**Background**

An operator of assembly and packing machines needs a short-stroke, double-acting air cylinder to clamp, eject and stop small parts. It repairs its machines in its own workshop and wants to renew worn seals, not scrap whole cylinders. The maker is a small machine shop working from bar stock. It can pay for simple drill jigs but not for casting or moulding tools, and it cuts no taper pipe threads.

**Goals**

- Stroke 12.7 mm (1/2 inch).
- At 6 bar, a useful push of 145 N and a useful pull of 100 N.
- Move and stop an 8.7 kg load, guided from outside, at up to 500 mm/s, with no metal-to-metal blow at either end.
- Speed out and speed back set separately by screwdriver. Settings must survive a change of hose or fitting, and no adjuster may come out under pressure.
- Both end positions readable by the plant's magnetic switches, mounted outside; no electrics inside.
- Seals renewable with hand tools, the rod seal without unbolting the cylinder.

**Constraints**

- Working pressure up to 10 bar, proof pressure 15 bar; -23 to 74 °C.
- Bolts by its rear end to a flat machine face without pockets, using four No. 10 screws on 49.2 x 23.8 mm, centred on the rod.
- Two 1/4 NPT male fittings, both from the same side.
- The load screws onto a 1/4-28 UNF male thread, 19 mm long. The rod is held with a 5/16 inch spanner.
- With the rod in, no more than 175 mm long including the load thread, 40 mm wide and 70 mm high, fittings excluded.
- Mass no more than 1.1 kg.
- 1,000 a year, at a factory cost of about 75 dollars.

**Design reasoning**

**What the air must do, and what the stop does back**

I start with the bore. A useful push of 145 N at 6 bar, plus some 15 N of seal drag (my estimate), needs 160 / 0.6 = 267 mm². A 5/8 inch bore has 198 mm² and fails. A 3/4 inch bore has 285 mm² and gives 171 N, or 156 N after drag. For the pull, a 1/2 inch rod would leave 158 mm², or 80 N after drag, which is too little. A 3/8 inch rod leaves 214 mm² and about 113 N. Both sizes have stock seals.

Pressure isn't the hardest load. At 10 bar the push is only 285 N, but 8.7 kg at 500 mm/s carries 8.7 x 0.5² / 2 = 1.1 J, and something must absorb it with the push still behind it. Air cushions are the usual answer, but a 10 mm cushion would leave 2.7 mm of this stroke free. I use a polyurethane pad on each piston face instead, 16 mm across, 8 mm in the hole and 5 mm thick. It lands on about 103 mm². With an assumed modulus of 60 MPa its rate is 60 x 103 / 5 = 1.24 kN/mm, so it gives about 1.5 mm and peaks near 1.8 kN at 6 bar. Urethane stiffens as it is squeezed, so I design the load path for 2.3 kN.

**A barrel that comes apart**

A crimped barrel is cheap in quantity, but it can't be reopened and it needs tooling. A body bored from one solid bar is possible, but then a worn bore scraps the ports and valves too. I choose a plain tube between two square blocks, drawn together by four tie rods. A worn tube can be replaced alone, and the piston seals can be reached.

The tube is 6063 aluminium, 25.4 mm outside, so the switches can see a magnet in the piston through it. It is honed, hard anodised and polished. Its 3.2 mm wall is there for the end pilots and O-ring grooves; hoop stress at proof pressure is only 1.5 x 9.5 / 3.2 = 4.5 MPa.

The tie rods are C45 with No. 10-32 threads, on a 25.4 mm square. At 1.5 N m each pulls 1.5 / (0.2 x 0.0048) = 1.6 kN, so four clamp with 6.2 kN. Proof pressure over the 24 mm tube seat pushes back with 0.7 kN and the hardest stop with 2.3 kN, so the joint stays shut at room temperature. In the cold the aluminium tube shrinks more than the rods; the clamp left at -23 °C has to be worked out.

The machine face has no pockets, so ordinary nuts can't stand out at the back. The rods screw into the head, and sleeve nuts pull them from inside the rear flange, 0.3 mm below its face. The sleeves run on into the cap and locate the flange. The price is a wall of only 0.8 mm between each nut seat and the flange's side, and 0.5 mm at the chamfered rear edge.

**Blocks from bar**

At 1,000 a year, and with no money for casting tools, cap and head are sawn from cold-drawn square bar, milled, and cross-drilled in a jig. The 1-3/8 inch size follows from the port. A 1/4 NPT fitting is wrench tight 10.0 mm deep at most, so I want a pocket of 11.5 mm. In 1-1/4 inch bar that pocket would break into the 10 mm air way on the axis; in 1-3/8 inch it leaves 0.96 mm.

Aluminium blocks would be lighter. But the two blocks weigh 720 g in steel before any hole is made, and the whole cylinder about 1.0 kg on the same basis, so the mass limit allows steel. Free-cutting steel, zinc plated, suits the cost aim better than stainless. It also lets the needle and ball seats be cut straight into the block. Both blocks share the same port, valve and tube seat, so the same tools serve twice.

The shop cuts no taper threads, so the ports are straight 1/4-18 NPSF and take the NPT fittings with sealant. The thread is 10.2 mm long and ends in a relief.

**Speed control that stays put**

Speed-control fittings in the ports would be simple, but their settings leave with the fitting. I build the valves into the blocks and throttle the outgoing air, so that the piston moves against a held-back pressure and the load can't run ahead, save on the first stroke after venting.

From the port's floor a 2 mm drilling climbs at 35° to a gallery. It is drilled through the port's own mouth, so there is no cross hole to plug. From the gallery one path passes a needle in a 1.6 mm seat. The other passes a 3 mm ball, which lifts for incoming air and shuts for outgoing air. At 500 mm/s the piston expels 285 mm² x 0.5 m/s. With choked air leaving at roughly 200 m/s, that needs 0.7 mm² of throat; the open seat has 2.0 mm². In the head the rod passes 0.25 mm below that hole, which leaves π x 1.6 x 0.25, about 1.3 mm², still enough.

The spring behind the ball gives about 0.12 N on a 2 mm seat, so it opens near 0.4 bar. A brass retainer holds the spring, and the tube's end traps the retainer. The needle has a collar below its body's thread, so it stops after four turns and can't be wound out.

**Piston, rod and gland**

The piston is turned from 6061 aluminium, 23.7 mm long: the 46.4 mm between the seat floors, less the stroke and two pads. It carries two nitrile U-cups, each open to its own chamber, a split PTFE wear ring, and a magnet in two halves, since a whole ring can't pass the lands. Its rod thread is blind and needs no seal.

The rod is C45, ground and hard chromed. At 4 N m its 1/4-28 tail pulls into the piston with 4 / (0.2 x 0.00635) = 3.1 kN, more than the 2.3 kN stop. That preload puts about 154 MPa on the 5.1 mm thread relief. The load thread is a bought alloy stud, so a damaged thread doesn't cost a rod.

A stock oil-filled bronze bush, 15.9 mm long, guides the rod. It sits in a stainless gland that screws into the head from the front. Behind the gland the rod seal lies in an open seat, so it goes in straight and can be changed from the front. This arrangement sets the head's length. The port relief ends 21.3 mm from the inner face, a wall of 1.1 mm follows, and seal seat and gland take 23.8 mm, which makes 46.2 mm.

**Putting it together, and taking it apart**

Balls go into the blocks first and are tapped to coin their seats; springs, retainers and needle valves follow. Rod seal and gland go into the head. The finished piston and rod pass through from inside, with a thin sleeve over stud and flats. Then come tube, tie rods, cap, flange and sleeve nuts. The cylinder itself has no cables, only two hoses on one side.

For a new rod seal, the load and jam nut come off and the gland unscrews with a hollow 1/2 inch hexagon key that passes over the rod. The workshop has to own that key, and a thin sleeve to lead the new seal over stud and flats. For piston seals the cylinder must leave the machine, because the sleeve nuts are reached from the mounting face.

**Check against the brief**

- Stroke: met, 12.7 mm.
- Push and pull: 156 and 113 N by calculation, against 145 and 100 N; seal drag to be tested, 26 N at most.
- Stopping 8.7 kg at 500 mm/s: to be tested. The pad's modulus is assumed and its life unknown. The modulus at -23 °C must be measured: above 90 MPa the stop at 10 bar exceeds 2.3 kN, and the pad must change.
- Separate speeds: met in layout, and the settings stay in the blocks. Top speed is to be tested, above all on the return: 113 N brings 8.7 kg to √(2 x 113 x 0.0127 / 8.7) = 0.57 m/s at the very end of the stroke, before any back pressure. For 0.5 m/s that may average only 1 bar; I still have to calculate the venting, and widen the passages if it's too slow. The needles are captive: met.
- Magnetic switches: to be tested with the plant's own type.
- Repair: met with hand tools, including the hollow key; the rod seal changes in place.
- 10 bar working and 15 bar proof: sized for both, proof to be tested.
- Temperature: nitrile and polyurethane are chosen for it; sealing at -23 °C to be tested, and the tie rods' clamp there to be worked out.
- Mounting: met, with a flat rear face and 5.2 mm holes on the given pattern.
- Ports: the fittings go in from one side. The thread is shorter than the standard's 11.9 mm, a trade for the smaller bar; this stays open until sealing is tested and the buyer agrees, or the bar grows.
- Load thread and spanner: met, 19 mm of 1/4-28 and flats 7.9 mm apart. The stud hole leaves only 0.8 mm under each flat.
- Size: met, 157.1 mm long, 35.9 mm wide with shipping plugs, 60.3 mm high, within 175 x 40 x 70 mm.
- Mass: met, an estimated 0.9 kg against 1.1 kg.
- Volume: met in method, with simple drill jigs and no casting or moulding tools.
- Cost: not costed; needed before release, against the 75 dollars. Bar stock, shared block features and stock seals and bush serve it.

Two weaknesses remain. The rod drifts when both sides are vented. The next stroke then meets no held-back pressure and can bring 156 x 0.0127 = 2.0 J to the pad. The machine needs a soft-start valve, which the buyer has yet to confirm. Bush and bore can stand up to 0.1 mm out of line, which the play in bush and wear ring has to absorb.

design.py (build123d, millimetres) builds the pieces and their assembly, and ends with product, the parts list, where each made piece names the folder of its shop programs. Its other words: bodies: what moves as one, the first standing still; joins: how the copies of a body hold; joints: a tree, each at 0 in the pose drawn; flexible: thin and springy; stops: copies that meet at the end of a range; springs: their two ends; order: each copy with the way it comes from, and how far; show: about six seconds of the product at work; stands: false if it is held, hung or bolted down; mounted: what a wall, door or bench holds; comes_out: pulls right out; yearly: how many are made in a year; spec: the ratings, loads, sizes and flows of such a product; drives: what moves each axis; tools: tool points with their payload; tolerances: datums, sizes and fits that matter, by piece.

FILE: design.py
"""Double-acting tie-rod air cylinder, 3/4 inch bore by 1/2 inch stroke, with a rear flange
shock pads, a piston magnet and a meter-out speed control in each port."""

from math import cos, radians, sin, sqrt, tan

from build123d import *


INCH = 25.4
BORE = 3 / 4 * INCH
STROKE = 1 / 2 * INCH
EDGE = 0.3  # broken edges and the mouths of holes
FIT = 0.05  # play of a pilot, taken off the shaft
DRILL_POINT = 118

# Threads: major diameter, pitch and tap drill
ROD_THREAD, ROD_PITCH, ROD_DRILL = 6.35, INCH / 28, 5.5  # 1/4-28 UNF
PORT_THREAD, PORT_PITCH, PORT_MINOR = 13.44, INCH / 18, 11.5  # 1/4-18 NPSF, the straight port for NPT fittings
TIE_D, TIE_PITCH, TIE_DRILL = 4.8, INCH / 32, 4.05  # No. 10-32 UNF
GLAND_THREAD, GLAND_PITCH, GLAND_DRILL = 17.46, INCH / 24, 16.4  # 11/16-24 UNEF; its eight turns are stronger than the hollow neck
BODY_THREAD, BODY_PITCH, BODY_DRILL = 7.94, INCH / 32, 7.15  # 5/16-32 UNEF; its five turns are stronger than the hollow neck
NEEDLE_THREAD, NEEDLE_PITCH, NEEDLE_DRILL = 4.8, INCH / 56, 4.35  # No. 10-56 UNS
CHECK_THREAD, CHECK_PITCH, CHECK_DRILL = 5, 0.5, 4.5  # M5 x 0.5

# O-rings, all of one cord, and their grooves; the bands on roots and bores keep the squeeze between 12 and 30 %
CORD = 1.0
GROOVE_W, GROOVE_DEPTH = 1.5, 0.75  # depth from the wall that the ring seals on
TUBE_RING, BODY_RING, NEEDLE_RING = 22, 6.5, 3.6  # bores

# Flange, NFPA style MF2
FLANGE_T, FLANGE_H = 7.9, 60.3
MOUNT_HOLE, MOUNT_ACROSS, MOUNT_UP = 5.2, 23.8, 49.2  # for No. 10 screws

# Cap and head; depths count from a block's inner face
BLOCK, BLOCK_R = 1.375 * INCH, 0.4  # cold-drawn square bar and its corner
HALF = BLOCK / 2
CAP_L, GAP, HEAD_L = 29, 40, 46.2
PORT_AT = 14.5  # port and needle
# A 1/4 NPT fitting is hand tight 3.1 to 5.8 deep and wrench tight three turns on, at 10.0 at most.
# The thread keeps its full form into a relief, so a fitting can run on to the floor
PORT_DEPTH, PORT_THREAD_L, PORT_RELIEF_D = 11.5, 10.2, 13.6
RECESS_D, RECESS_DEPTH = 24, 3.2  # seat of the tube
LEAD_IN, VALVE_LEAD_IN, LEAD_ANGLE = 0.6, 0.4, 30  # where a seal enters a bore
CORE_D, CORE_DEPTH = 10, 16.5  # air way on the axis, blind in the cap
FEED_D, FEED_ANGLE, FEED_Z, FEED_L = 2, 35, 4.8, 8  # from the port's floor up to the gallery
FEED_SPOT_D, FEED_SPOT_Z = 3.2, 4.1  # cone on whose flank that drilling starts
DIMPLE_D, DIMPLE_DOWN = 3.2, 9.2  # marks the cap

# Needle valve; heights count from the cylinder's axis
NEEDLE_Y = 2
SPOT_D, SPOT_DEPTH = 12.7, 0.3
BODY_Z = HALF - SPOT_DEPTH
BOSS_D, BOSS_DEPTH = 8.4, 1.5  # gland of the body's O-ring
BODY_TAPPED = 7.4
SEAT_D, SEAT_Z = 1.6, 6.5  # floor of the gallery
HEX_AF, HEX_H, HEX_CROWN = 3 / 8 * INCH, 3.2, 15
BODY_L, BODY_BORE, BODY_BORE_L = 6.1, 5.3, 4.6
NEEDLE_TURNS = 4  # from shut to its stop
NEEDLE_LIFT = NEEDLE_TURNS * NEEDLE_PITCH
NEEDLE_H = 15.1  # above the seat when shut
NEEDLE_HEAD_D, NEEDLE_HEAD_H = 3.8, 1.2
NEEDLE_CREST = NEEDLE_H - NEEDLE_HEAD_H - (NEEDLE_THREAD - NEEDLE_HEAD_D) / 2
SLOT_W, SLOT_DEPTH = 0.8, 1.1
TIP_D, STEM_D, CONE_ANGLE = 1.0, 2.6, 15
COLLAR_D, COLLAR_LAND = BODY_BORE - 0.1, 0.8
NEEDLE_NECK_D, NEEDLE_NECK_L = 4.1, 1.0  # thread relief
COLLAR_TOP = BODY_Z - BODY_L + BODY_BORE_L - NEEDLE_LIFT - SEAT_Z
NEEDLE_GROOVE = COLLAR_TOP - COLLAR_LAND - GROOVE_W
COLLAR_FOOT = NEEDLE_GROOVE - COLLAR_LAND
CAP_OPEN, HEAD_OPEN = 2.5, 1.5  # turns, as set
CAP_SLOT, HEAD_SLOT = 55, 45  # degrees from the rod

# Ball check, from the gallery to the chamber
CHECK_Z, CHECK_D = 8.3, 3.7  # ball chamber
CHECK_SEAT_D, CHECK_SEAT_AT, CHECK_TAPPED = 2, 10.1, 6.7
BALL_D = 3
VENT_DEPTH = 0.8  # right-angled vee that lets air under the shock pad
RETAINER_AT, RETAINER_L = RECESS_DEPTH + 0.5, 3.8
RETAINER_THREAD_L, RETAINER_NOSE_D = 2.2, 4.3
DRIVER_SLOT_W, DRIVER_SLOT_DEPTH = 1, 0.7
CUP_D, CUP_LEAD, CUP_FLOOR, CUP_HOLE = 2.4, 0.2, 1.5, 1.6
CUP_SLOT_W, CUP_SLOT_DEPTH = 2, 1.1  # air passes the lifted ball here
SPRING_D, SPRING_WIRE, SPRING_COILS, SPRING_FREE = 2.2, 0.15, 5, 3.8  # opens at 0.4 bar
CHECK_STEP = RETAINER_AT + RETAINER_L
BALL_AT = CHECK_SEAT_AT - sqrt(BALL_D**2 - CHECK_SEAT_D**2) / 2
BALL_LIFT = round(BALL_AT - sqrt(BALL_D**2 - CUP_D**2) / 2 + CUP_LEAD - CHECK_STEP, 2)
SPRING_AT = RETAINER_AT + CUP_FLOOR
SPRING_L = BALL_AT - sqrt(BALL_D**2 - (SPRING_D - 2 * SPRING_WIRE) ** 2) / 2 - SPRING_AT

# Tube and label
TUBE_D, TUBE_L = INCH, GAP + 2 * RECESS_DEPTH
PILOT_D, PILOT_L = RECESS_D - FIT, RECESS_DEPTH + 0.6
TUBE_GROOVE = 0.9  # from each end
TUBE_RING_AT = TUBE_GROOVE + GROOVE_W / 2
MOUTH_L, MOUTH_ANGLE = 1.5, 15  # lead-in for the piston seals
LABEL_L, LABEL_T, LABEL_AT = 32, 0.1, 5.6
LABEL_UP, LABEL_WRAP = 45, 115  # degrees

# Tie rods and sleeve nuts
TIE_SQUARE = INCH
TIE_L, TIE_THREAD_L, TIE_IN = 80.5, 10, 9.5
TIE_HOLE, TIE_TAPPED, TIE_DRILLED = 5.1, 11, 12.5
NUT_HEAD_D, NUT_HEAD_H, NUT_D, NUT_L = 7.7, 4.4, 6.5, 14
NUT_SEAT_D, NUT_SEAT_DEPTH = 7.9, 4.7  # in the flange
SLEEVE_HOLE, SLEEVE_DEPTH = 6.7, 7.5  # through the flange and into the cap
KEY_AF, NUT_KEY_DEPTH = 4.8, 3  # socket for a 3/16 inch key
KEY_OVER, CHIP_ROOM = 0.1, 1  # by which a broach's pilot hole is wider and deeper

# Rod gland; heights count from its inner end
NOSE_HOLE, NOSE_H = 3 / 4 * INCH, 3.2
NOSE_D = NOSE_HOLE - 0.03  # the collar centres the gland in the head
GLAND_COLLAR_L, GLAND_TAIL_L = 7.5, 5.5
GLAND_NECK_D, GLAND_NECK_L = 15.9, 2  # thread relief
GLAND_CREST = GLAND_TAIL_L + (GLAND_THREAD - GLAND_NECK_D) / 2
GLAND_BORE, GLAND_LAND = 9.8, 1.2
BEARING_D, BEARING_BORE, BEARING_L = INCH / 2, 3 / 8 * INCH, 15.9  # stock SAE 841 bush
PRESS = 0.05  # by which the bush is over size
WIPER_D, WIPER_H, WIPER_L, WIPER_MOUTH = 12.7, 1.6, 2.8, 11.4
GLAND_KEY_AF, GLAND_KEY_DEPTH = 12.8, 3  # socket for a 1/2 inch key
WIPER_AT = BEARING_L + GLAND_LAND
GLAND_L = WIPER_AT + WIPER_L + CHIP_ROOM + GLAND_KEY_DEPTH

# The gland's bore in the head; depths count from the front face
GLAND_SHOULDER = GLAND_COLLAR_L - NOSE_H
GLAND_TAPPED, GLAND_DEPTH = 18, GLAND_L - NOSE_H + 0.3  # clear of the gland's end
ROD_SEAL_D, ROD_SEAL_H, ROD_SEAL_SEAT = 14.3, 2.4, 2.8  # an open seat, which the gland shuts
LIP = 0.25  # by which a free lip stands into its wall

# Piston; heights count from its rear face
PAD_D, PAD_HOLE, PAD_T = 16, 8, 5
PISTON_D, PISTON_L = 18.7, TUBE_L - STROKE - 2 * PAD_T
HUB_D, HUB_H, HUB_LEAD = 9.5, PAD_T + 1.5, 0.6  # its head keeps the rear pad on
PISTON_KEY_DEPTH = 5  # holds the piston while the rod is tightened
SEAL_ROOT, SEAL_H, SEAL_GROOVE = 12.7, 3.2, 4
MAGNET_D, MAGNET_GROOVE = 18.4, 3.1
WEAR_ROOT, WEAR_W, WEAR_GROOVE, WEAR_SPLIT = 5 / 8 * INCH, INCH / 8, 3.4, 1
SOCKET_DEPTH, PISTON_TAPPED, PISTON_DRILLED = 3, 15.5, 17.5  # takes the rod's end
END_LAND = 2.8  # backs a pad
LAND = (PISTON_L - 2 * END_LAND - 2 * SEAL_GROOVE - MAGNET_GROOVE - WEAR_GROOVE) / 3
MAGNET_AT = END_LAND + SEAL_GROOVE + LAND
WEAR_AT = MAGNET_AT + MAGNET_GROOVE + LAND
PISTON_GROOVES = [  # root, height, width
    (SEAL_ROOT, END_LAND, SEAL_GROOVE),
    (SEAL_ROOT, MAGNET_AT, MAGNET_GROOVE),
    (WEAR_ROOT, WEAR_AT, WEAR_GROOVE),
    (SEAL_ROOT, PISTON_L - END_LAND - SEAL_GROOVE, SEAL_GROOVE),
]

# Rod, stud and jam nut
ROD_D = BEARING_BORE - FIT  # before chrome
ROD_OUT = 15  # head to shoulder, retracted
ROD_END_D, ROD_END_CHAMFER = 9.3, 1
FLATS_AF, FLATS_L = 7.9, 6.4  # for a 5/16 inch spanner
ROD_TURN = 7
TAIL_L, TAIL_NECK_D, TAIL_NECK_L = 11, 5.1, 2
STUD_OUT, THREAD_CHAMFER = 19, 0.6
STUD_IN, ROD_TAPPED, ROD_DRILLED = 9.5, 11, 13
JAM_AF, JAM_T, JAM_CROWN, JAM_AT = 11.1, 4, 30, 2.6  # ASME B18.2.2 jam nut

# Shipping plugs
PLUG_D, PLUG_T = 18.8, 1
PLUG_PIP_D, PLUG_PIP_DEPTH = 1.2, 0.2
PLUG_L, PLUG_WALL, PLUG_DRAFT = 8, 0.7, 2
PLUG_STEM_D = PORT_MINOR + 0.25  # under the head; 0.15 tight on the first crest and free from the third, it pulls out with 10 N

# Stations along the axis, from the mounting face, with the rod retracted
AXIS_Z = FLANGE_H / 2
CAP_X = FLANGE_T + CAP_L
HEAD_X = CAP_X + GAP
FRONT_X = HEAD_X + HEAD_L
TUBE_X = CAP_X - RECESS_DEPTH
GLAND_X = FRONT_X + NOSE_H - GLAND_L
PISTON_X = TUBE_X + PAD_T
ROD_X = PISTON_X + PISTON_L - SOCKET_DEPTH
SHOULDER_X = FRONT_X + ROD_OUT
TIP_X = SHOULDER_X + STUD_OUT
ROD_L = SHOULDER_X - ROD_X
CAP, HEAD = -1, 1  # the way from a block's inner face into the block


def half_section(*corners, plane=Plane.XZ):
    """Half of a round piece's section, from (diameter, height) corners."""
    with BuildSketch(plane) as section:
        Polygon(*[(d / 2, z) for d, z in corners], align=None)
    return section.sketch


def band(inner, outer, start, width):
    """Section of a plain ring or of a groove."""
    return half_section((inner, start), (outer, start), (outer, start + width), (inner, start + width))


def point_depth(d):
    """Length of a drill's point."""
    return d / 2 / tan(radians(DRILL_POINT / 2))


def drilled(d, depth):
    """Wall and point of a blind drilled hole."""
    return (d, depth), (0, depth + point_depth(d))


def countersunk(d):
    """Mouth of a hole, broken at 45 degrees."""
    return (d + 2 * EDGE, 0), (d, EDGE)


def lead_in(d, depth, length=LEAD_IN, angle=LEAD_ANGLE):
    """Cone that leads a seal into a bore."""
    return (d + 2 * length * tan(radians(angle)), depth), (d, depth + length)


def stepped_hole(mouth, way, *wall):
    """Cuts a hole into the piece in work, along way from mouth; wall lists (diameter, depth)."""
    across = Plane(mouth, z_dir=way).x_dir
    plane = Plane(mouth, x_dir=across, z_dir=across.cross(Vector(way)))
    floor = [(0, wall[-1][1])] if wall[-1][0] else []
    revolve(half_section((0, wall[0][1]), *wall, *floor, plane=plane), Axis(mouth, way), mode=Mode.SUBTRACT)


def rims(part, d, *heights):
    """The circular edges of one diameter at the given heights."""
    circles = part.edges().filter_by(GeomType.CIRCLE)
    return [e for e in circles if abs(2 * e.radius - d) < 1e-3 and any(abs(e.arc_center.Z - z) < 1e-3 for z in heights)]


def tie_places():
    return [(a * TIE_SQUARE / 2, b * TIE_SQUARE / 2) for a in (-1, 1) for b in (-1, 1)]


def mount_places():
    return [(a * MOUNT_ACROSS / 2, b * MOUNT_UP / 2) for a in (-1, 1) for b in (-1, 1)]


def feed_line(way):
    """Start, on the port's floor, and direction of the drilling to the gallery."""
    return (way * PORT_AT, PORT_DEPTH - HALF, FEED_Z), (0, cos(radians(FEED_ANGLE)), sin(radians(FEED_ANGLE)))


def make_flange():
    with BuildPart() as flange:
        with BuildSketch(Plane.YZ):
            RectangleRounded(BLOCK, FLANGE_H, BLOCK_R)
        extrude(amount=FLANGE_T)
        chamfer(flange.faces().filter_by(Axis.X).edges(), EDGE)
        for y, z in mount_places():
            stepped_hole((0, y, z), (1, 0, 0), *countersunk(MOUNT_HOLE), (MOUNT_HOLE, FLANGE_T - EDGE), (MOUNT_HOLE + 2 * EDGE, FLANGE_T))
        # The sleeve nuts sink below the mounting face
        with Locations(-Plane.YZ), Locations(*tie_places()):
            CounterBoreHole(SLEEVE_HOLE / 2, NUT_SEAT_D / 2, NUT_SEAT_DEPTH)
    return flange.part


def valve_block(way, length):
    """What cap and head share: tube seat, port, needle cavity and ball check."""
    inward = (way, 0, 0)
    with BuildPart() as block:
        with BuildSketch(Plane.YZ):
            RectangleRounded(BLOCK, BLOCK, BLOCK_R)
        extrude(amount=way * length)
        chamfer(block.faces().filter_by(Axis.X).edges(), EDGE)
        # Tube seat and the air way on the axis, whose edge is broken under the shock pad
        stepped_hole((0, 0, 0), inward, *lead_in(RECESS_D, 0), (RECESS_D, RECESS_DEPTH))
        stepped_hole((way * RECESS_DEPTH, 0, 0), inward, *countersunk(CORE_D), *drilled(CORE_D, CORE_DEPTH - RECESS_DEPTH))
        # Port for a 1/4 NPT fitting, ending in a thread relief on the floor of a blind pocket
        stepped_hole((way * PORT_AT, -HALF, 0), (0, 1, 0), *countersunk(PORT_THREAD),
                     (PORT_THREAD, PORT_THREAD_L), (PORT_RELIEF_D, PORT_THREAD_L), (PORT_RELIEF_D, PORT_DEPTH))
        # Drilling from the pocket to the gallery
        stepped_hole((way * PORT_AT, PORT_DEPTH - HALF, FEED_SPOT_Z), (0, 1, 0), *drilled(FEED_SPOT_D, 0))
        stepped_hole(*feed_line(way), (FEED_D, -FEED_D / 2), *drilled(FEED_D, FEED_L))
        # Spot face; under it O-ring gland, thread, gallery and needle seat
        stepped_hole((way * PORT_AT, NEEDLE_Y, BODY_Z), (0, 0, -1), (SPOT_D, -SPOT_DEPTH), (SPOT_D, 0),
                     *lead_in(BOSS_D, 0, VALVE_LEAD_IN), (BOSS_D, BOSS_DEPTH), (BODY_THREAD, BOSS_DEPTH), (BODY_THREAD, BODY_TAPPED),
                     (BODY_DRILL, BODY_TAPPED), (BODY_DRILL, BODY_Z - SEAT_Z), (SEAT_D, BODY_Z - SEAT_Z), (SEAT_D, BODY_Z - CORE_D / 4))
        # Vent in the floor of the tube seat, from the air way to the check
        outward = Vector(0, NEEDLE_Y, CHECK_Z)
        with BuildSketch(Plane((way * RECESS_DEPTH, 0, 0), x_dir=inward, z_dir=outward)):
            Polygon((0, -VENT_DEPTH), (VENT_DEPTH, 0), (0, VENT_DEPTH), align=None)
        extrude(amount=outward.length, mode=Mode.SUBTRACT)
        # Thread and step for the retainer, ball chamber and seat, open to the gallery
        stepped_hole((0, NEEDLE_Y, CHECK_Z), inward, *lead_in(CHECK_THREAD, RECESS_DEPTH, EDGE, 45), (CHECK_THREAD, CHECK_TAPPED),
                     (CHECK_DRILL, CHECK_TAPPED), (CHECK_DRILL, CHECK_STEP), (CHECK_D, CHECK_STEP),
                     (CHECK_D, CHECK_SEAT_AT - point_depth(CHECK_D - CHECK_SEAT_D)), (CHECK_SEAT_D, CHECK_SEAT_AT), (CHECK_SEAT_D, PORT_AT - SEAT_D))
    return block.part


def make_cap():
    with BuildPart() as cap:
        add(valve_block(CAP, CAP_L))
        # Tie rod holes, counterbored for the sleeve nuts
        for y, z in tie_places():
            stepped_hole((-CAP_L, y, z), (1, 0, 0), *countersunk(SLEEVE_HOLE), (SLEEVE_HOLE, SLEEVE_DEPTH), (TIE_HOLE, SLEEVE_DEPTH),
                         (TIE_HOLE, CAP_L - EDGE), (TIE_HOLE + 2 * EDGE, CAP_L))
        stepped_hole((-PORT_AT, -HALF, -DIMPLE_DOWN), (0, 1, 0), *drilled(DIMPLE_D, 0))
    return cap.part


def make_head():
    seal_floor = GLAND_DEPTH + ROD_SEAL_SEAT
    with BuildPart() as head:
        add(valve_block(HEAD, HEAD_L))
        # Counterbore and thread for the gland, the rod seal's seat and the rod's way
        stepped_hole((HEAD_L, 0, 0), (-1, 0, 0), *countersunk(NOSE_HOLE), (NOSE_HOLE, GLAND_SHOULDER),
                     (GLAND_THREAD, GLAND_SHOULDER), (GLAND_THREAD, GLAND_TAPPED), (GLAND_DRILL, GLAND_TAPPED), (GLAND_DRILL, GLAND_DEPTH),
                     *lead_in(ROD_SEAL_D, GLAND_DEPTH), (ROD_SEAL_D, seal_floor), (CORE_D, seal_floor), (CORE_D, HEAD_L - PORT_AT))
        # Tapped for the tie rods
        for y, z in tie_places():
            stepped_hole((0, y, z), (1, 0, 0), *countersunk(TIE_D), (TIE_D, TIE_TAPPED), (TIE_DRILL, TIE_TAPPED), *drilled(TIE_DRILL, TIE_DRILLED))
    return head.part


def make_tube():
    root = RECESS_D - 2 * GROOVE_DEPTH
    with BuildPart() as tube:
        revolve(band(BORE, TUBE_D, 0, TUBE_L), Axis.Z)
        for start in (0, TUBE_L - PILOT_L):
            revolve(band(PILOT_D, TUBE_D, start, PILOT_L), Axis.Z, mode=Mode.SUBTRACT)
        chamfer(rims(tube, PILOT_D, 0, TUBE_L), EDGE)
        # O-ring grooves and lead-ins for the piston seals
        for start in (TUBE_GROOVE, TUBE_L - TUBE_GROOVE - GROOVE_W):
            revolve(band(root, TUBE_D, start, GROOVE_W), Axis.Z, mode=Mode.SUBTRACT)
        for end, way in ((0, 1), (TUBE_L, -1)):
            stepped_hole((0, 0, end), (0, 0, way), *lead_in(BORE, 0, MOUTH_L, MOUTH_ANGLE))
    return tube.part


def make_tie_rod():
    with BuildPart() as rod:
        with BuildSketch():
            Circle(TIE_D / 2)
        extrude(amount=TIE_L)
        chamfer(rims(rod, TIE_D, 0, TIE_L), THREAD_CHAMFER)
    return rod.part


def broached(z, way, across, depth):
    """Cuts a hexagon socket into the piece in work."""
    with BuildSketch(Plane.XY.offset(z)) as hexagon:
        RegularPolygon(across / 2, 6, major_radius=False)
    extrude(hexagon.sketch, amount=way * depth, mode=Mode.SUBTRACT)


def key_socket(z, way, depth):
    """Cuts a drilled and broached socket for the small key into the piece in work."""
    stepped_hole((0, 0, z), (0, 0, way), (KEY_AF + KEY_OVER, 0), *drilled(KEY_AF + KEY_OVER, depth + CHIP_ROOM))
    broached(z, way, KEY_AF, depth)


def make_sleeve_nut():
    """The head bears on z = 0; the sleeve locates the flange on the cap."""
    end = NUT_L - NUT_HEAD_H
    with BuildPart() as nut:
        revolve(half_section((0, -NUT_HEAD_H), (NUT_HEAD_D, -NUT_HEAD_H), (NUT_HEAD_D, 0), (NUT_D, 0), (NUT_D, end), (0, end)), Axis.Z)
        chamfer(rims(nut, NUT_HEAD_D, -NUT_HEAD_H) + rims(nut, NUT_D, end), EDGE)
        stepped_hole((0, 0, end), (0, 0, -1), (TIE_D, 0), (TIE_D, NUT_L))
        key_socket(-NUT_HEAD_H, 1, NUT_KEY_DEPTH)
    return nut.part


def make_rod_gland():
    """Carries bush and wiper; its inner end backs the rod seal."""
    collar, socket = GLAND_L - GLAND_COLLAR_L, GLAND_KEY_DEPTH + CHIP_ROOM
    with BuildPart() as gland:
        revolve(half_section((GLAND_BORE, 0), (GLAND_NECK_D, 0), (GLAND_NECK_D, GLAND_TAIL_L), (GLAND_THREAD, GLAND_CREST), (GLAND_THREAD, collar),
                             (NOSE_D, collar), (NOSE_D, GLAND_L), (GLAND_BORE, GLAND_L)), Axis.Z)
        chamfer(rims(gland, GLAND_NECK_D, 0) + rims(gland, NOSE_D, GLAND_L), EDGE)
        # Thread relief
        revolve(band(GLAND_NECK_D, NOSE_D, collar - GLAND_NECK_L, GLAND_NECK_L), Axis.Z, mode=Mode.SUBTRACT)
        # Seat of the bush and groove of the wiper
        stepped_hole((0, 0, 0), (0, 0, 1), *countersunk(BEARING_D), (BEARING_D, BEARING_L))
        revolve(band(0, WIPER_D, WIPER_AT, WIPER_H), Axis.Z, mode=Mode.SUBTRACT)
        # Key socket, and under it the wiper's mouth
        stepped_hole((0, 0, GLAND_L), (0, 0, -1), *countersunk(GLAND_KEY_AF + KEY_OVER), (GLAND_KEY_AF + KEY_OVER, socket),
                     *lead_in(WIPER_MOUTH, socket, EDGE, 45), (WIPER_MOUTH, GLAND_L - WIPER_AT))
        broached(GLAND_L, -1, GLAND_KEY_AF, GLAND_KEY_DEPTH)
    return gland.part


def make_rod_bearing():
    """Oil-filled bronze bush; the arbor that presses it in sizes its bore."""
    with BuildPart() as bush:
        revolve(band(BEARING_BORE, BEARING_D + PRESS, 0, BEARING_L), Axis.Z)
        chamfer(bush.edges().filter_by(GeomType.CIRCLE), EDGE)
    return bush.part


def make_piston():
    """One piece with a blind thread, so that no air passes through it."""
    with BuildPart() as piston:
        revolve(half_section((0, -HUB_H), (HUB_D, -HUB_H), (HUB_D, 0), (PISTON_D, 0), (PISTON_D, PISTON_L), (0, PISTON_L)), Axis.Z)
        chamfer(rims(piston, PISTON_D, 0, PISTON_L), EDGE)
        chamfer(rims(piston, HUB_D, -HUB_H), HUB_LEAD)
        for root, start, width in [(PAD_HOLE, -PAD_T, PAD_T), *PISTON_GROOVES]:
            revolve(band(root, BORE, start, width), Axis.Z, mode=Mode.SUBTRACT)
        stepped_hole((0, 0, PISTON_L), (0, 0, -1), *countersunk(BEARING_BORE), (BEARING_BORE, SOCKET_DEPTH), (ROD_THREAD, SOCKET_DEPTH),
                     (ROD_THREAD, PISTON_TAPPED), (ROD_DRILL, PISTON_TAPPED), *drilled(ROD_DRILL, PISTON_DRILLED))
        key_socket(-HUB_H, 1, PISTON_KEY_DEPTH)
    return piston.part


def make_piston_rod():
    """The shoulder that bears in the piston lies on z = 0."""
    flats = ROD_L - FLATS_L
    with BuildPart() as rod:
        revolve(half_section((0, -TAIL_L), (ROD_THREAD, -TAIL_L), (ROD_THREAD, 0), (ROD_D, 0), (ROD_D, flats - EDGE),
                             (ROD_END_D, flats), (ROD_END_D, ROD_L), (0, ROD_L)), Axis.Z)
        chamfer(rims(rod, ROD_END_D, ROD_L), ROD_END_CHAMFER)
        # Thread for the piston, with its relief
        chamfer(rims(rod, ROD_THREAD, -TAIL_L), THREAD_CHAMFER)
        chamfer(rims(rod, ROD_D, 0), EDGE)
        revolve(band(TAIL_NECK_D, ROD_D, -TAIL_NECK_L, TAIL_NECK_L), Axis.Z, mode=Mode.SUBTRACT)
        # Groove that keeps the front shock pad against the piston
        revolve(band(PAD_HOLE, ROD_D, SOCKET_DEPTH, PAD_T), Axis.Z, mode=Mode.SUBTRACT)
        # Four wrench flats
        with BuildSketch(Plane.XY.offset(flats)):
            Circle(ROD_D)
            Rectangle(FLATS_AF, FLATS_AF, mode=Mode.SUBTRACT)
        extrude(amount=FLATS_L, mode=Mode.SUBTRACT)
        # Tapped for the stud
        stepped_hole((0, 0, ROD_L), (0, 0, -1), (ROD_THREAD, 0), (ROD_THREAD, ROD_TAPPED), (ROD_DRILL, ROD_TAPPED), *drilled(ROD_DRILL, ROD_DRILLED))
    return rod.part


def make_rod_stud():
    """1/4-28 UNF, for the customer's load."""
    with BuildPart() as stud:
        with BuildSketch():
            Circle(ROD_THREAD / 2)
        extrude(amount=STUD_IN + STUD_OUT)
        chamfer(stud.edges().filter_by(GeomType.CIRCLE), THREAD_CHAMFER)
    return stud.part


def hex_crown(d, z, way, angle):
    """Section that takes the corners off a hexagon, outside a face of diameter d."""
    return half_section((d, z), (2 * d, z), (2 * d, z + way * d / 2 * tan(radians(angle))))


def make_needle_body():
    """The hexagon bears on z = 0."""
    with BuildPart() as body:
        with BuildSketch():
            RegularPolygon(HEX_AF / 2, 6, major_radius=False)
        extrude(amount=HEX_H)
        revolve(hex_crown(HEX_AF - EDGE, HEX_H, -1, HEX_CROWN), Axis.Z, mode=Mode.SUBTRACT)
        # Threaded shank, whose relief holds the O-ring
        revolve(band(0, BODY_THREAD, -BODY_L, BODY_L), Axis.Z)
        chamfer(rims(body, BODY_THREAD, -BODY_L), EDGE)
        revolve(band(BOSS_D - 2 * GROOVE_DEPTH, BOSS_D, -BOSS_DEPTH, BOSS_DEPTH), Axis.Z, mode=Mode.SUBTRACT)
        # Seal bore, whose shoulder keeps the needle in, and the needle's thread
        stepped_hole((0, 0, -BODY_L), (0, 0, 1), *lead_in(BODY_BORE, 0, VALVE_LEAD_IN), (BODY_BORE, BODY_BORE_L),
                     (NEEDLE_THREAD, BODY_BORE_L), (NEEDLE_THREAD, BODY_L + HEX_H))
    return body.part


def cone_height(d):
    """Height on the needle's cone, from where it meets the seat."""
    return (d - SEAT_D) / 2 / tan(radians(CONE_ANGLE))


def make_needle():
    """The cone meets its seat on z = 0."""
    with BuildPart() as needle:
        revolve(half_section((0, cone_height(TIP_D)), (TIP_D, cone_height(TIP_D)), (STEM_D, cone_height(STEM_D)), (STEM_D, COLLAR_FOOT),
                             (COLLAR_D, COLLAR_FOOT), (COLLAR_D, COLLAR_TOP), (NEEDLE_THREAD, COLLAR_TOP), (NEEDLE_THREAD, NEEDLE_CREST),
                             (NEEDLE_HEAD_D, NEEDLE_H - NEEDLE_HEAD_H), (NEEDLE_HEAD_D, NEEDLE_H), (0, NEEDLE_H)), Axis.Z)
        chamfer(rims(needle, NEEDLE_HEAD_D, NEEDLE_H), EDGE)
        # O-ring groove and thread relief
        revolve(band(BODY_BORE - 2 * GROOVE_DEPTH, BODY_BORE, NEEDLE_GROOVE, GROOVE_W), Axis.Z, mode=Mode.SUBTRACT)
        revolve(band(NEEDLE_NECK_D, BODY_BORE, COLLAR_TOP, NEEDLE_NECK_L), Axis.Z, mode=Mode.SUBTRACT)
        with BuildSketch(Plane.XY.offset(NEEDLE_H)):
            Rectangle(NEEDLE_THREAD, SLOT_W)
        extrude(amount=-SLOT_DEPTH, mode=Mode.SUBTRACT)
    return needle.part


def make_check_retainer():
    """A screw-in cup that guides the spring; its slotted rim seats on a step, stops the ball and lets air by.
    The tube's end keeps it from backing out."""
    nose = RETAINER_THREAD_L + (CHECK_THREAD - RETAINER_NOSE_D) / 2
    with BuildPart() as cup:
        revolve(half_section((0, 0), (CHECK_THREAD, 0), (CHECK_THREAD, RETAINER_THREAD_L), (RETAINER_NOSE_D, nose),
                             (RETAINER_NOSE_D, RETAINER_L), (0, RETAINER_L)), Axis.Z)
        stepped_hole((0, 0, RETAINER_L), (0, 0, -1), *lead_in(CUP_D, 0, CUP_LEAD, 45), (CUP_D, RETAINER_L - CUP_FLOOR),
                     (CUP_HOLE, RETAINER_L - CUP_FLOOR), (CUP_HOLE, RETAINER_L))
        with BuildSketch(Plane.XY.offset(RETAINER_L)):
            Rectangle(2 * CHECK_THREAD, CUP_SLOT_W)
        extrude(amount=-CUP_SLOT_DEPTH, mode=Mode.SUBTRACT)
        with BuildSketch():
            Rectangle(DRIVER_SLOT_W, 2 * CHECK_THREAD)
        extrude(amount=DRIVER_SLOT_DEPTH, mode=Mode.SUBTRACT)
    return cup.part


def make_check_spring():
    with BuildPart() as spring:
        revolve(band(SPRING_D - 2 * SPRING_WIRE, SPRING_D, 0, SPRING_L), Axis.Z)
    return spring.part


def make_shock_pad():
    """Polyurethane of 95 Shore A, stretched into its groove."""
    with BuildPart() as pad:
        with BuildSketch():
            Circle(PAD_D / 2)
            Circle(PAD_HOLE / 2, mode=Mode.SUBTRACT)
        extrude(amount=PAD_T)
    return pad.part


def make_port_plug():
    """The head lies on z = 0; the hollow stem wedges in the port."""
    tip = PLUG_STEM_D - 2 * PLUG_L * tan(radians(PLUG_DRAFT))
    with BuildPart() as plug:
        revolve(half_section((0, 0), (PLUG_STEM_D - 2 * PLUG_WALL, 0), (tip - 2 * PLUG_WALL, -PLUG_L), (tip, -PLUG_L), (PLUG_STEM_D, 0),
                             (PLUG_D, 0), (PLUG_D, PLUG_T), (0, PLUG_T)), Axis.Z)
        fillet(rims(plug, PLUG_D, PLUG_T), 0.8 * PLUG_T)
        chamfer(rims(plug, tip, -PLUG_L), EDGE)
        # Pip in the middle of the head
        stepped_hole((0, 0, PLUG_T), (0, 0, -1), (PLUG_PIP_D, 0), (0, PLUG_PIP_DEPTH))
    return plug.part


def make_jam_nut():
    with BuildPart() as nut:
        with BuildSketch():
            RegularPolygon(JAM_AF / 2, 6, major_radius=False)
            Circle(ROD_THREAD / 2, mode=Mode.SUBTRACT)
        extrude(amount=JAM_T)
        for z, way in ((0, 1), (JAM_T, -1)):
            revolve(hex_crown(JAM_AF - 2 * EDGE, z, way, JAM_CROWN), Axis.Z, mode=Mode.SUBTRACT)
    return nut.part


def make_u_cup(inner, outer, height):
    """Lip seal for the room between two diameters; its heel lies on z = 0, its lips open to +z."""
    middle, wall = (inner + outer) / 2, (outer - inner) / 4
    with BuildPart() as cup:
        revolve(half_section((inner + LIP, 0), (outer - LIP, 0), (outer - LIP, height / 3), (outer + 2 * LIP, height), (outer + 2 * LIP - wall, height),
                             (middle + LIP, height / 2), (middle - LIP, height / 2),
                             (inner - 2 * LIP + wall, height), (inner - 2 * LIP, height), (inner + LIP, height / 3)), Axis.Z)
    return cup.part


def make_rod_wiper():
    """Its heel sits in the gland's groove, its lip scrapes outward."""
    edge = ROD_D - 2 * LIP
    with BuildPart() as wiper:
        revolve(half_section((GLAND_BORE, 0), (WIPER_D, 0), (WIPER_D, WIPER_H), (WIPER_MOUTH, WIPER_H),
                             (GLAND_BORE, WIPER_L), (edge, WIPER_L), (GLAND_BORE, WIPER_H)), Axis.Z)
    return wiper.part


def make_wear_ring():
    with BuildPart() as ring:
        with BuildSketch():
            Circle((BORE - FIT) / 2)
            Circle(WEAR_ROOT / 2, mode=Mode.SUBTRACT)
            Rectangle(BORE, WEAR_SPLIT, align=(Align.MIN, Align.CENTER), mode=Mode.SUBTRACT)
        extrude(amount=WEAR_W)
    return ring.part


def make_magnet_segment():
    with BuildPart() as segment:
        with BuildSketch():
            Circle(MAGNET_D / 2)
            Circle((SEAL_ROOT + FIT) / 2, mode=Mode.SUBTRACT)
            split(bisect_by=Plane.YZ.offset(FIT))
        extrude(amount=MAGNET_GROOVE - 2 * FIT)
    return segment.part


def make_o_ring(bore):
    with BuildPart() as ring:
        Torus((bore + CORD) / 2, CORD / 2)
    return ring.part


def make_check_ball():
    with BuildPart() as ball:
        Sphere(BALL_D / 2)
    return ball.part


def make_label():
    with BuildPart() as label:
        revolve(band(TUBE_D, TUBE_D + 2 * LABEL_T, 0, LABEL_L), Axis.Z, LABEL_WRAP)
    return label.part


def along(x, y=0, z=0, way=1, turn=0):
    """Lays a round piece along the cylinder, its z toward the rod end (way 1) or the flange (way -1)."""
    return Pos(x, y, AXIS_Z + z) * Rot(0, 90 * way, 0) * Rot(0, 0, turn)


ENDS = [(CAP_X, CAP), (HEAD_X, HEAD)]
SETTINGS = [(CAP_OPEN, CAP_SLOT), (HEAD_OPEN, HEAD_SLOT)]
VALVES = [Pos(x + way * PORT_AT, NEEDLE_Y, AXIS_Z) for x, way in ENDS]
NEEDLES = [valve * Pos(0, 0, SEAT_Z + turns * NEEDLE_PITCH) * Rot(0, 0, slot) for valve, (turns, slot) in zip(VALVES, SETTINGS)]


def in_checks(depth):
    return [along(x + way * depth, NEEDLE_Y, CHECK_Z, way) for x, way in ENDS]

if __name__ == "__main__":
    tie_rod, sleeve_nut, needle, needle_body = make_tie_rod(), make_sleeve_nut(), make_needle(), make_needle_body()
    retainer, spring, ball, pad, plug = make_check_retainer(), make_check_spring(), make_check_ball(), make_shock_pad(), make_port_plug()
    piston_seal, magnet = make_u_cup(SEAL_ROOT, BORE, SEAL_H), make_magnet_segment()
    tube_ring, body_ring, needle_ring = make_o_ring(TUBE_RING), make_o_ring(BODY_RING), make_o_ring(NEEDLE_RING)
    assembly = Compound(children=[
        Pos(0, 0, AXIS_Z) * make_flange(),  # Flange-1
        Pos(CAP_X, 0, AXIS_Z) * make_cap(),  # Cap-1
        Pos(HEAD_X, 0, AXIS_Z) * make_head(),  # Head-1
        along(TUBE_X) * make_tube(),  # Tube-1
        *[along(TUBE_X + at) * tube_ring for at in (TUBE_RING_AT, TUBE_L - TUBE_RING_AT)],  # Tube O-ring
        along(CAP_X + LABEL_AT, turn=-90 - LABEL_UP) * make_label(),  # Label-1
        *[along(HEAD_X + TIE_IN - TIE_L, y, z) * tie_rod for y, z in tie_places()],  # Tie rod
        *[along(NUT_SEAT_DEPTH, y, z) * sleeve_nut for y, z in tie_places()],  # Sleeve nut
        along(GLAND_X) * make_rod_gland(),  # Rod gland-1
        along(GLAND_X) * make_rod_bearing(),  # Rod bearing-1
        along(GLAND_X, way=-1) * make_u_cup(ROD_D, ROD_SEAL_D, ROD_SEAL_H),  # Rod seal-1
        along(GLAND_X + WIPER_AT) * make_rod_wiper(),  # Rod wiper-1
        along(PISTON_X) * make_piston(),  # Piston-1
        along(PISTON_X + END_LAND + SEAL_GROOVE, way=-1) * piston_seal,  # Piston seal-1
        along(PISTON_X + PISTON_L - END_LAND - SEAL_GROOVE) * piston_seal,  # Piston seal-2
        *[along(PISTON_X + MAGNET_AT + FIT, turn=turn) * magnet for turn in (0, 180)],  # Magnet segment
        along(PISTON_X + WEAR_AT + (WEAR_GROOVE - WEAR_W) / 2, turn=180) * make_wear_ring(),  # Wear ring-1
        *[along(x) * pad for x in (PISTON_X - PAD_T, PISTON_X + PISTON_L)],  # Shock pad
        along(ROD_X, turn=ROD_TURN) * make_piston_rod(),  # Piston rod-1
        along(SHOULDER_X - STUD_IN) * make_rod_stud(),  # Rod stud-1
        along(SHOULDER_X + JAM_AT) * make_jam_nut(),  # Jam nut-1
        *[valve * Pos(0, 0, BODY_Z) * needle_body for valve in VALVES],  # Needle body
        *[valve * Pos(0, 0, BODY_Z - BOSS_DEPTH / 2 - FIT) * body_ring for valve in VALVES],  # Body O-ring
        *[place * needle for place in NEEDLES],  # Needle
        *[place * Pos(0, 0, NEEDLE_GROOVE + GROOVE_W / 2) * needle_ring for place in NEEDLES],  # Needle O-ring
        *[place * retainer for place in in_checks(RETAINER_AT)],  # Check retainer
        *[place * spring for place in in_checks(SPRING_AT)],  # Check spring
        *[place * ball for place in in_checks(BALL_AT)],  # Check ball
        *[Pos(x + way * PORT_AT, -HALF, AXIS_Z) * Rot(90, 0, 0) * plug for x, way in ENDS],  # Port plug
    ])


def thread(male, d, pitch, start, end):
    """A thread along a round piece's own axis."""
    return {"male": male, "d": d, "pitch": pitch, "from": [0, 0, start], "to": [0, 0, end]}


def block_threads(way):
    x = way * PORT_AT
    return [{"male": False, "d": BODY_THREAD, "pitch": BODY_PITCH, "from": [x, NEEDLE_Y, BODY_Z - BOSS_DEPTH], "to": [x, NEEDLE_Y, BODY_Z - BODY_TAPPED]},
            {"male": False, "d": PORT_THREAD, "pitch": PORT_PITCH, "from": [x, -HALF, 0], "to": [x, PORT_THREAD_L - HALF, 0]},
            {"male": False, "d": CHECK_THREAD, "pitch": CHECK_PITCH, "from": [way * RECESS_DEPTH, NEEDLE_Y, CHECK_Z], "to": [way * CHECK_TAPPED, NEEDLE_Y, CHECK_Z]}]


def o_ring(bore):
    return {"bought": f"ORING {bore:g}x{CORD:g}", "material": "rubber NBR"}


def put(*copies, way, travel):
    return {"put": list(copies), "from": list(way), "travel": travel}


FRONT, REAR, ABOVE, BELOW, PORT_SIDE = (1, 0, 0), (-1, 0, 0), (0, 0, 1), (0, 0, -1), (0, -1, 0)
PORT_X = [x + way * PORT_AT for x, way in ENDS]
NAMES = ["cap", "head"]
TIES = range(1, 5)


def valve_steps(n, way):
    """Ball check and needle valve go into block n."""
    out = (-way, 0, 0)
    return [
        put(f"Check ball-{n}", way=out, travel=15),  # a tap on it coins its seat
        {"group": f"check {n}", "steps": [{"put": [f"Check retainer-{n}"]}, put(f"Check spring-{n}", way=(way, 0, 0), travel=6)]},  # grease keeps it in the cup
        put(f"@check {n}", way=out, travel=15),  # 0.2 N m
        {"group": f"needle {n}", "steps": [{"put": [f"Needle-{n}"]}, put(f"Needle O-ring-{n}", way=BELOW, travel=12)]},
        {"group": f"valve {n}", "steps": [{"put": [f"Needle body-{n}"]}, put(f"Body O-ring-{n}", way=BELOW, travel=10), put(f"@needle {n}", way=BELOW, travel=16)]},
        put(f"@valve {n}", way=ABOVE, travel=16),  # 2.5 N m, with the needle backed out
    ]


def speed_control(n):
    """The joints of end n: needle, check ball and shipping plug."""
    name, (x, way), turns = NAMES[n], ENDS[n], SETTINGS[n][0]
    return [
        {"name": f"{name} needle", "type": "screw", "on": "barrel", "moves": f"{name} needle", "at": [PORT_X[n], NEEDLE_Y, AXIS_Z + BODY_Z], "axis": [0, 0, 1],
         "pitch": NEEDLE_PITCH, "range": [-360 * turns, 360 * (NEEDLE_TURNS - turns)], "holds_by": [f"Needle O-ring-{n + 1}", f"Needle body-{n + 1}"]},
        {"name": f"{name} check", "type": "slide", "on": "barrel", "moves": f"{name} ball", "at": [x + way * BALL_AT, NEEDLE_Y, AXIS_Z + CHECK_Z], "axis": [-way, 0, 0],
         "range": [0, BALL_LIFT]},
        {"name": f"{name} plug", "type": "slide", "on": "barrel", "moves": f"{name} plug", "at": [PORT_X[n], -HALF, AXIS_Z], "axis": [0, -1, 0],
         "range": [0, 2 * PLUG_L], "loose": True, "holds_by": [f"Port plug-{n + 1}", f"{name.title()}-1"]},
    ]


def end_stops(n):
    name, turns = NAMES[n], SETTINGS[n][0]
    return [
        {"joint": f"{name} needle", "at": -360 * turns, "between": [f"Needle-{n + 1}", f"{name.title()}-1"]},
        {"joint": f"{name} needle", "at": 360 * (NEEDLE_TURNS - turns), "between": [f"Needle-{n + 1}", f"Needle body-{n + 1}"]},
        {"joint": f"{name} check", "at": 0, "between": [f"Check ball-{n + 1}", f"{name.title()}-1"]},
        {"joint": f"{name} check", "at": BALL_LIFT, "between": [f"Check ball-{n + 1}", f"Check retainer-{n + 1}"]},
        {"joint": "rod.slide", "at": n * STROKE, "between": [f"Shock pad-{n + 1}", f"{name.title()}-1"]},
    ]


def air_ways(n):
    """Air comes in past the ball even with the needle shut, and leaves past the needle alone."""
    name, (x, way), turns = NAMES[n], ENDS[n], SETTINGS[n][0]
    port, chamber = [PORT_X[n], PORT_DEPTH / 2 - HALF, AXIS_Z], [x, 0, AXIS_Z - (BORE + ROD_D) / 4]
    shut = {"rod.slide": (1 - n) * STROKE, f"{name} needle": -360 * turns, f"{name} check": 0}
    return [
        {"of": "air", "bar": 10, "in": port, "out": chamber, "open": {**shut, f"{name} check": BALL_LIFT}, "shut": shut},
        {"of": "air", "bar": 10, "in": chamber, "out": port, "open": {**shut, f"{name} needle": 360 * (NEEDLE_TURNS - turns)}, "shut": shut},
    ]


def fit(d, z, size, **more):
    """The band of a diameter about a round piece's own axis."""
    return {"at": [d / 2, 0, z], "size": size, **more}


def block_bands(way, *more):
    """A block counts from the floor and the wall of its tube seat."""
    seat = [way * RECESS_DEPTH / 2, 0, -RECESS_D / 2]
    return {"general": "ISO 2768-mK", "datums": [[way * RECESS_DEPTH, 0, -BORE / 2], seat], "features": [
        {"at": seat, "size": "H7", "ra": 0.8},
        {"at": [way * PORT_AT + BOSS_D / 2, NEEDLE_Y, BODY_Z - (VALVE_LEAD_IN + BOSS_DEPTH) / 2], "size": "H8", "ra": 0.8},
        {"at": [way * PORT_AT, PORT_DEPTH - HALF, 0], "place": 0.1},
        *more]}


STEEL = "free-cutting steel 11SMnPb30"

# Supply: filtered air at 6 bar (10 at most) from the host machine's five-port valve; there are no electrics.
product = {
    "name": "Tie-rod pneumatic cylinder, 3/4 inch bore x 1/2 inch stroke",
    "yearly": 1000,
    "pieces": {
        "Flange": {"folder": "flange", "material": "mild steel S235", "finish": "zinc steel"},
        "Cap": {"folder": "cap", "material": STEEL, "finish": "zinc steel", "threads": block_threads(CAP)},
        "Head": {"folder": "head", "material": STEEL, "finish": "zinc steel", "threads": [
            *block_threads(HEAD),
            {"male": False, "d": GLAND_THREAD, "pitch": GLAND_PITCH, "from": [HEAD_L - GLAND_SHOULDER, 0, 0], "to": [HEAD_L - GLAND_TAPPED, 0, 0]},
            *[{"male": False, "d": TIE_D, "pitch": TIE_PITCH, "from": [0, y, z], "to": [TIE_TAPPED, y, z]} for y, z in tie_places()]]},
        "Tube": {"folder": "tube", "material": "aluminium 6063-T6", "finish": "aluminium"},
        "Tie rod": {"folder": "tie_rod", "material": "steel C45", "finish": "blackened steel", "threads": [
            thread(True, TIE_D, TIE_PITCH, 0, TIE_THREAD_L), thread(True, TIE_D, TIE_PITCH, TIE_L - TIE_THREAD_L, TIE_L)]},
        "Sleeve nut": {"folder": "sleeve_nut", "material": STEEL, "finish": "zinc steel", "threads": [
            thread(False, TIE_D, TIE_PITCH, 0, NUT_L - NUT_HEAD_H)]},
        "Rod gland": {"folder": "rod_gland", "material": "stainless steel 303", "finish": "stainless steel", "threads": [
            thread(True, GLAND_THREAD, GLAND_PITCH, GLAND_TAIL_L, GLAND_L - GLAND_COLLAR_L - GLAND_NECK_L)]},
        "Rod bearing": {"bought": "oil-impregnated bronze sleeve bearing 3/8 x 1/2 x 5/8 inch, SAE 841", "material": "sintered bronze", "finish": "bronze", "grams": 5.9},
        "Piston": {"folder": "piston", "material": "aluminium 6061-T6", "finish": "aluminium", "threads": [
            thread(False, ROD_THREAD, ROD_PITCH, PISTON_L - PISTON_TAPPED, PISTON_L - SOCKET_DEPTH)]},
        "Piston rod": {"folder": "piston_rod", "material": "steel C45", "finish": "chrome", "threads": [
            thread(True, ROD_THREAD, ROD_PITCH, -TAIL_L, -TAIL_NECK_L), thread(False, ROD_THREAD, ROD_PITCH, ROD_L - ROD_TAPPED, ROD_L)]},
        "Rod stud": {"bought": "stud 1/4-28 UNF x 1-1/8 inch, thread lock", "material": "alloy steel 42CrMo4", "finish": "blackened steel", "grams": 5.5, "threads": [
            thread(True, ROD_THREAD, ROD_PITCH, 0, STUD_IN + STUD_OUT)]},
        "Needle body": {"folder": "needle_body", "material": STEEL, "finish": "zinc steel", "threads": [
            thread(True, BODY_THREAD, BODY_PITCH, -BODY_L, -BOSS_DEPTH), thread(False, NEEDLE_THREAD, NEEDLE_PITCH, BODY_BORE_L - BODY_L, HEX_H)]},
        "Needle": {"folder": "needle", "material": "stainless steel 303", "finish": "stainless steel", "threads": [
            thread(True, NEEDLE_THREAD, NEEDLE_PITCH, COLLAR_TOP + NEEDLE_NECK_L, NEEDLE_CREST)]},
        "Check retainer": {"folder": "check_retainer", "material": "brass C360", "finish": "brass", "threads": [
            thread(True, CHECK_THREAD, CHECK_PITCH, 0, RETAINER_THREAD_L)]},
        "Check spring": {"folder": "check_spring", "material": "stainless steel 304", "finish": "stainless steel"},
        "Shock pad": {"folder": "shock_pad", "material": "TPU", "finish": "#b9802f plastic"},
        "Port plug": {"bought": "wide-flange push-in shipping plug for 1/4 NPT ports", "material": "LDPE", "finish": "#f5e11e plastic", "grams": 0.4, "flexible": True},
        "Jam nut": {"bought": "hex jam nut 1/4-28 UNF, ASME B18.2.2", "material": "steel", "finish": "blackened steel", "grams": 2.3, "threads": [
            thread(False, ROD_THREAD, ROD_PITCH, 0, JAM_T)]},
        "Piston seal": {"bought": "NBR U-cup lip seal 1/2 x 3/4 x 1/8 inch", "material": "rubber NBR", "finish": "black rubber", "grams": 0.5},
        "Rod seal": {"bought": "NBR U-cup lip seal 3/8 x 9/16 x 3/32 inch", "material": "rubber NBR", "finish": "black rubber", "grams": 0.2},
        "Rod wiper": {"bought": "polyurethane rod wiper 3/8 x 1/2 inch", "material": "TPU", "finish": "black rubber", "grams": 0.1},
        "Wear ring": {"bought": "split PTFE wear ring 5/8 x 3/4 x 1/8 inch, wall 1.54 to 1.57", "material": "PTFE", "finish": "white plastic", "grams": 0.6, "flexible": True},
        "Magnet segment": {"bought": "bonded NdFeB half-ring magnet 18.4 x 12.75 x 3", "material": "bonded NdFeB", "finish": "#4a3c36 plastic", "grams": 1.2},
        "Check ball": {"bought": f"BALL {BALL_D}", "material": "stainless steel 420"},
        "Tube O-ring": o_ring(TUBE_RING),
        "Body O-ring": o_ring(BODY_RING),
        "Needle O-ring": o_ring(NEEDLE_RING),
        "Label": {"bought": "self-adhesive silver polyester label 32 x 25.5", "material": "PET", "finish": "#d9d9d2 plastic", "grams": 0.1, "flexible": True},
    },
    "bodies": {
        "barrel": ["Flange-1", "Cap-1", "Tube-1", "Head-1"],
        "rod": ["Piston-1", "Piston rod-1", "Rod stud-1", "Piston seal-1", "Piston seal-2", "Wear ring-1",
                "Magnet segment-1", "Magnet segment-2", "Shock pad-1", "Shock pad-2"],
        "jam nut": ["Jam nut-1"],
        **{f"{name} needle": [f"Needle-{n}", f"Needle O-ring-{n}"] for n, name in enumerate(NAMES, 1)},
        **{f"{name} ball": [f"Check ball-{n}"] for n, name in enumerate(NAMES, 1)},
        **{f"{name} plug": [f"Port plug-{n}"] for n, name in enumerate(NAMES, 1)},
    },
    "joins": [
        ["Rod bearing-1", "Rod gland-1", "press"],
        *[[f"Magnet segment-{n}", "Piston-1", "glue"] for n in (1, 2)],
        ["Label-1", "Tube-1", "glue"],
        # These are screwed, and locked with high-strength thread lock
        ["Piston rod-1", "Piston-1", "glue"],
        ["Rod stud-1", "Piston rod-1", "glue"],
        *[[f"Tie rod-{n}", "Head-1", "glue"] for n in TIES],
        # These are screwed, and locked with a drop of low-strength thread lock that key or spanner undoes
        *[[f"Sleeve nut-{n}", f"Tie rod-{n}", "glue"] for n in TIES],
        *[[f"Needle body-{n}", f"{name.title()}-1", "glue"] for n, name in enumerate(NAMES, 1)],
    ],
    "joints": [
        # Air drives the stroke; nothing keys the round rod, so it spins freely
        {"name": "rod", "type": "turn-slide", "on": "barrel", "moves": "rod", "at": [GLAND_X + BEARING_L / 2, 0, AXIS_Z], "axis": [1, 0, 0], "range": {"slide": [0, STROKE]}},
        {"name": "jam nut", "type": "screw", "on": "rod", "moves": "jam nut", "at": [SHOULDER_X + JAM_AT, 0, AXIS_Z], "axis": [1, 0, 0], "pitch": ROD_PITCH,
         "range": [-360 * JAM_AT / ROD_PITCH, 360 * (STUD_OUT - JAM_AT) / ROD_PITCH], "comes_out": True},
        *speed_control(0),
        *speed_control(1),
    ],
    "stops": [*end_stops(0), *end_stops(1)],
    "springs": [{"copy": f"Check spring-{n}", "from": ["barrel", [x + way * SPRING_AT, NEEDLE_Y, AXIS_Z + CHECK_Z]],
                 "to": [f"{name} ball", [x + way * (SPRING_AT + SPRING_L), NEEDLE_Y, AXIS_Z + CHECK_Z]]}
                for n, (name, (x, way)) in enumerate(zip(NAMES, ENDS), 1)],
    # Push on the piston's 285 mm2 before some 15 N of seal drag, at 6 bar and at 10; the pull is three quarters of it
    "drives": [{"joint": "rod.slide", "by": ["Tube-1", "Piston-1"], "rated": 171, "peak": 285, "speed": 500}],
    # The working load is half of the rated push, guided from outside. At 500 mm/s it brings 1.1 J; with the push behind it,
    # that squeezes a pad (103 mm2 bearing, 60 MPa under a blow) by a quarter, with 2.3 kN
    "tools": [{"on": "Rod stud-1", "at": [TIP_X, 0, AXIS_Z], "payload_kg": 8.7}],
    # Rings and seals are stretched over a land or folded into a bore, and threaded pieces turn as they go in
    "order": [
        {"put": ["Head-1"]},
        *valve_steps(2, HEAD),
        put("Rod seal-1", way=FRONT, travel=28),  # lips first; they clear the thread's crests by 0.8
        {"group": "gland", "steps": [
            {"put": ["Rod gland-1"]},
            put("Rod bearing-1", way=REAR, travel=20),
            put("Rod wiper-1", way=FRONT, travel=10)]},
        put("@gland", way=FRONT, travel=28),  # 8 N m: 2.3 kN, against 0.14 kN on the seal at the proof pressure
        {"group": "rod", "steps": [
            {"put": ["Piston rod-1"]},
            put("Shock pad-2", way=REAR, travel=22),
            put("Rod stud-1", way=FRONT, travel=15)]},
        {"group": "piston and rod", "steps": [
            {"put": ["Piston-1"]},
            put("Magnet segment-1", way=BELOW, travel=15),
            put("Magnet segment-2", way=ABOVE, travel=15),
            put("Wear ring-1", way=FRONT, travel=20),
            put("Piston seal-1", way=REAR, travel=16),
            put("Piston seal-2", way=FRONT, travel=12),
            put("Shock pad-1", way=REAR, travel=10),
            put("@rod", way=FRONT, travel=20)]},  # 4 N m: 3.1 kN, more than the hardest stop
        put("@piston and rod", way=REAR, travel=85),  # greased, with a thin sleeve over stud and flats
        {"group": "tube", "steps": [
            {"put": ["Tube-1"]},
            put("Tube O-ring-1", way=REAR, travel=6),
            put("Tube O-ring-2", way=FRONT, travel=6),
            put("Label-1", way=PORT_SIDE, travel=20)]},
        put("@tube", way=REAR, travel=50),
        put(*[f"Tie rod-{n}" for n in TIES], way=REAR, travel=55),
        {"group": "cap", "steps": [{"put": ["Cap-1"]}, *valve_steps(1, CAP)]},
        put("@cap", way=REAR, travel=35),
        put("Flange-1", way=REAR, travel=10),
        put(*[f"Sleeve nut-{n}" for n in TIES], way=REAR, travel=18),  # crosswise to 1.5 N m: 1.6 kN in each rod
        put("Jam nut-1", way=FRONT, travel=20),
        put("Port plug-1", "Port plug-2", way=PORT_SIDE, travel=15),
    ],
    "show": [
        {"move": {"cap plug": 2 * PLUG_L, "head plug": 2 * PLUG_L, "rod.turn": 90}, "seconds": 0.8},
        {"move": {"rod.slide": STROKE, "cap check": BALL_LIFT}, "seconds": 0.6},
        {"move": {"rod.slide": 0, "cap check": 0, "head check": BALL_LIFT}, "seconds": 0.6},
        {"move": {"cap needle": -720, "head needle": -360, "head check": 0}, "seconds": 1.2},
        {"move": {"rod.slide": STROKE, "cap check": BALL_LIFT}, "seconds": 1.5},
        {"move": {"rod.slide": 0, "cap check": 0, "head check": BALL_LIFT}, "seconds": 1.5},
    ],
    # The tube's bore holds as polished, other sizes before coating.
    # Bush and bore stand 0.1 out of line at most, which the play of bush and wear ring takes up
    "tolerances": {
        "Cap": block_bands(CAP),
        "Head": block_bands(
            HEAD,
            {"at": [HEAD_L - GLAND_SHOULDER / 2, 0, -NOSE_HOLE / 2], "size": "H7", "position": 0.04},
            {"at": [HEAD_L - GLAND_SHOULDER, 0, -(NOSE_HOLE + GLAND_THREAD) / 4], "place": 0.1},
            {"at": [HEAD_L - GLAND_DEPTH, 0, -GLAND_NECK_D / 2], "place": 0.1},
            {"at": [HEAD_L - GLAND_DEPTH - ROD_SEAL_SEAT / 2, 0, -ROD_SEAL_D / 2], "size": "H9", "position": 0.04, "ra": 0.8}),
        "Tube": {"general": "ISO 2768-fH", "features": [
            fit(BORE, TUBE_L / 2, [0, 0.05], ra=0.2),
            *[fit(PILOT_D, z, "h7") for z in (RECESS_DEPTH, TUBE_L - RECESS_DEPTH)],
            *[fit(RECESS_D - 2 * GROOVE_DEPTH, z, "h8", ra=0.8) for z in (TUBE_RING_AT, TUBE_L - TUBE_RING_AT)]]},
        "Rod gland": {"general": "ISO 2768-fH", "features": [
            fit(BEARING_D, BEARING_L / 2, "H7", ra=0.8),
            fit(NOSE_D, GLAND_L - GLAND_COLLAR_L / 2, "h7"),
            fit(WIPER_D, WIPER_AT + WIPER_H / 2, "H10")]},
        "Piston": {"general": "ISO 2768-fH", "features": [
            fit(PISTON_D, END_LAND / 2, "h9"),
            fit(BEARING_BORE, PISTON_L - SOCKET_DEPTH / 2, "H8"),
            *[fit(root, start + width / 2, "h8", ra=0.8) for root, start, width in PISTON_GROOVES]]},
        "Piston rod": {"general": "ISO 2768-mK", "features": [fit(ROD_D, ROD_L / 2, "h6", ra=0.2)]},
        "Needle body": {"general": "ISO 2768-fH", "features": [
            fit(BODY_BORE, BODY_BORE_L / 2 - BODY_L, "H8", ra=0.8),
            fit(BOSS_D - 2 * GROOVE_DEPTH, -BOSS_DEPTH / 2, "h9", ra=0.8)]},
        "Needle": {"general": "ISO 2768-fH", "features": [
            fit(COLLAR_D, COLLAR_TOP - COLLAR_LAND / 2, "h9"),
            fit(BODY_BORE - 2 * GROOVE_DEPTH, NEEDLE_GROOVE + GROOVE_W / 2, "h9", ra=0.8)]},
        "Check retainer": {"general": "ISO 2768-fH"},
    },
    "stands": False,
    "mounted": ["Flange-1"],
    "spec": {
        "size": [157, 36, 60],
        "grams": 900,
        "celsius": [-23, 74],
        "mates": [["Cap-1", "1/4 NPT"], ["Head-1", "1/4 NPT"], ["Rod stud-1", "1/4-28"]],  # the ports are NPSF, and take these with sealant
        "loads": [{"in": "Tube-1", "bar": 15}, {"on": "Rod stud-1", "newtons": 285, "way": [-1, 0, 0], "at": [TIP_X, 0, AXIS_Z]},
                  {"on": "Rod stud-1", "newtons": 2300, "way": [1, 0, 0], "at": [TIP_X, 0, AXIS_Z]}],  # the hardest stop
        "work": [{"drive": "rod.slide", "by": "fluid", "out": "rod.slide", "travel": STROKE, "newtons": 145, "rated": 171}],
        "flows": [*air_ways(0), *air_ways(1)],
    },
}
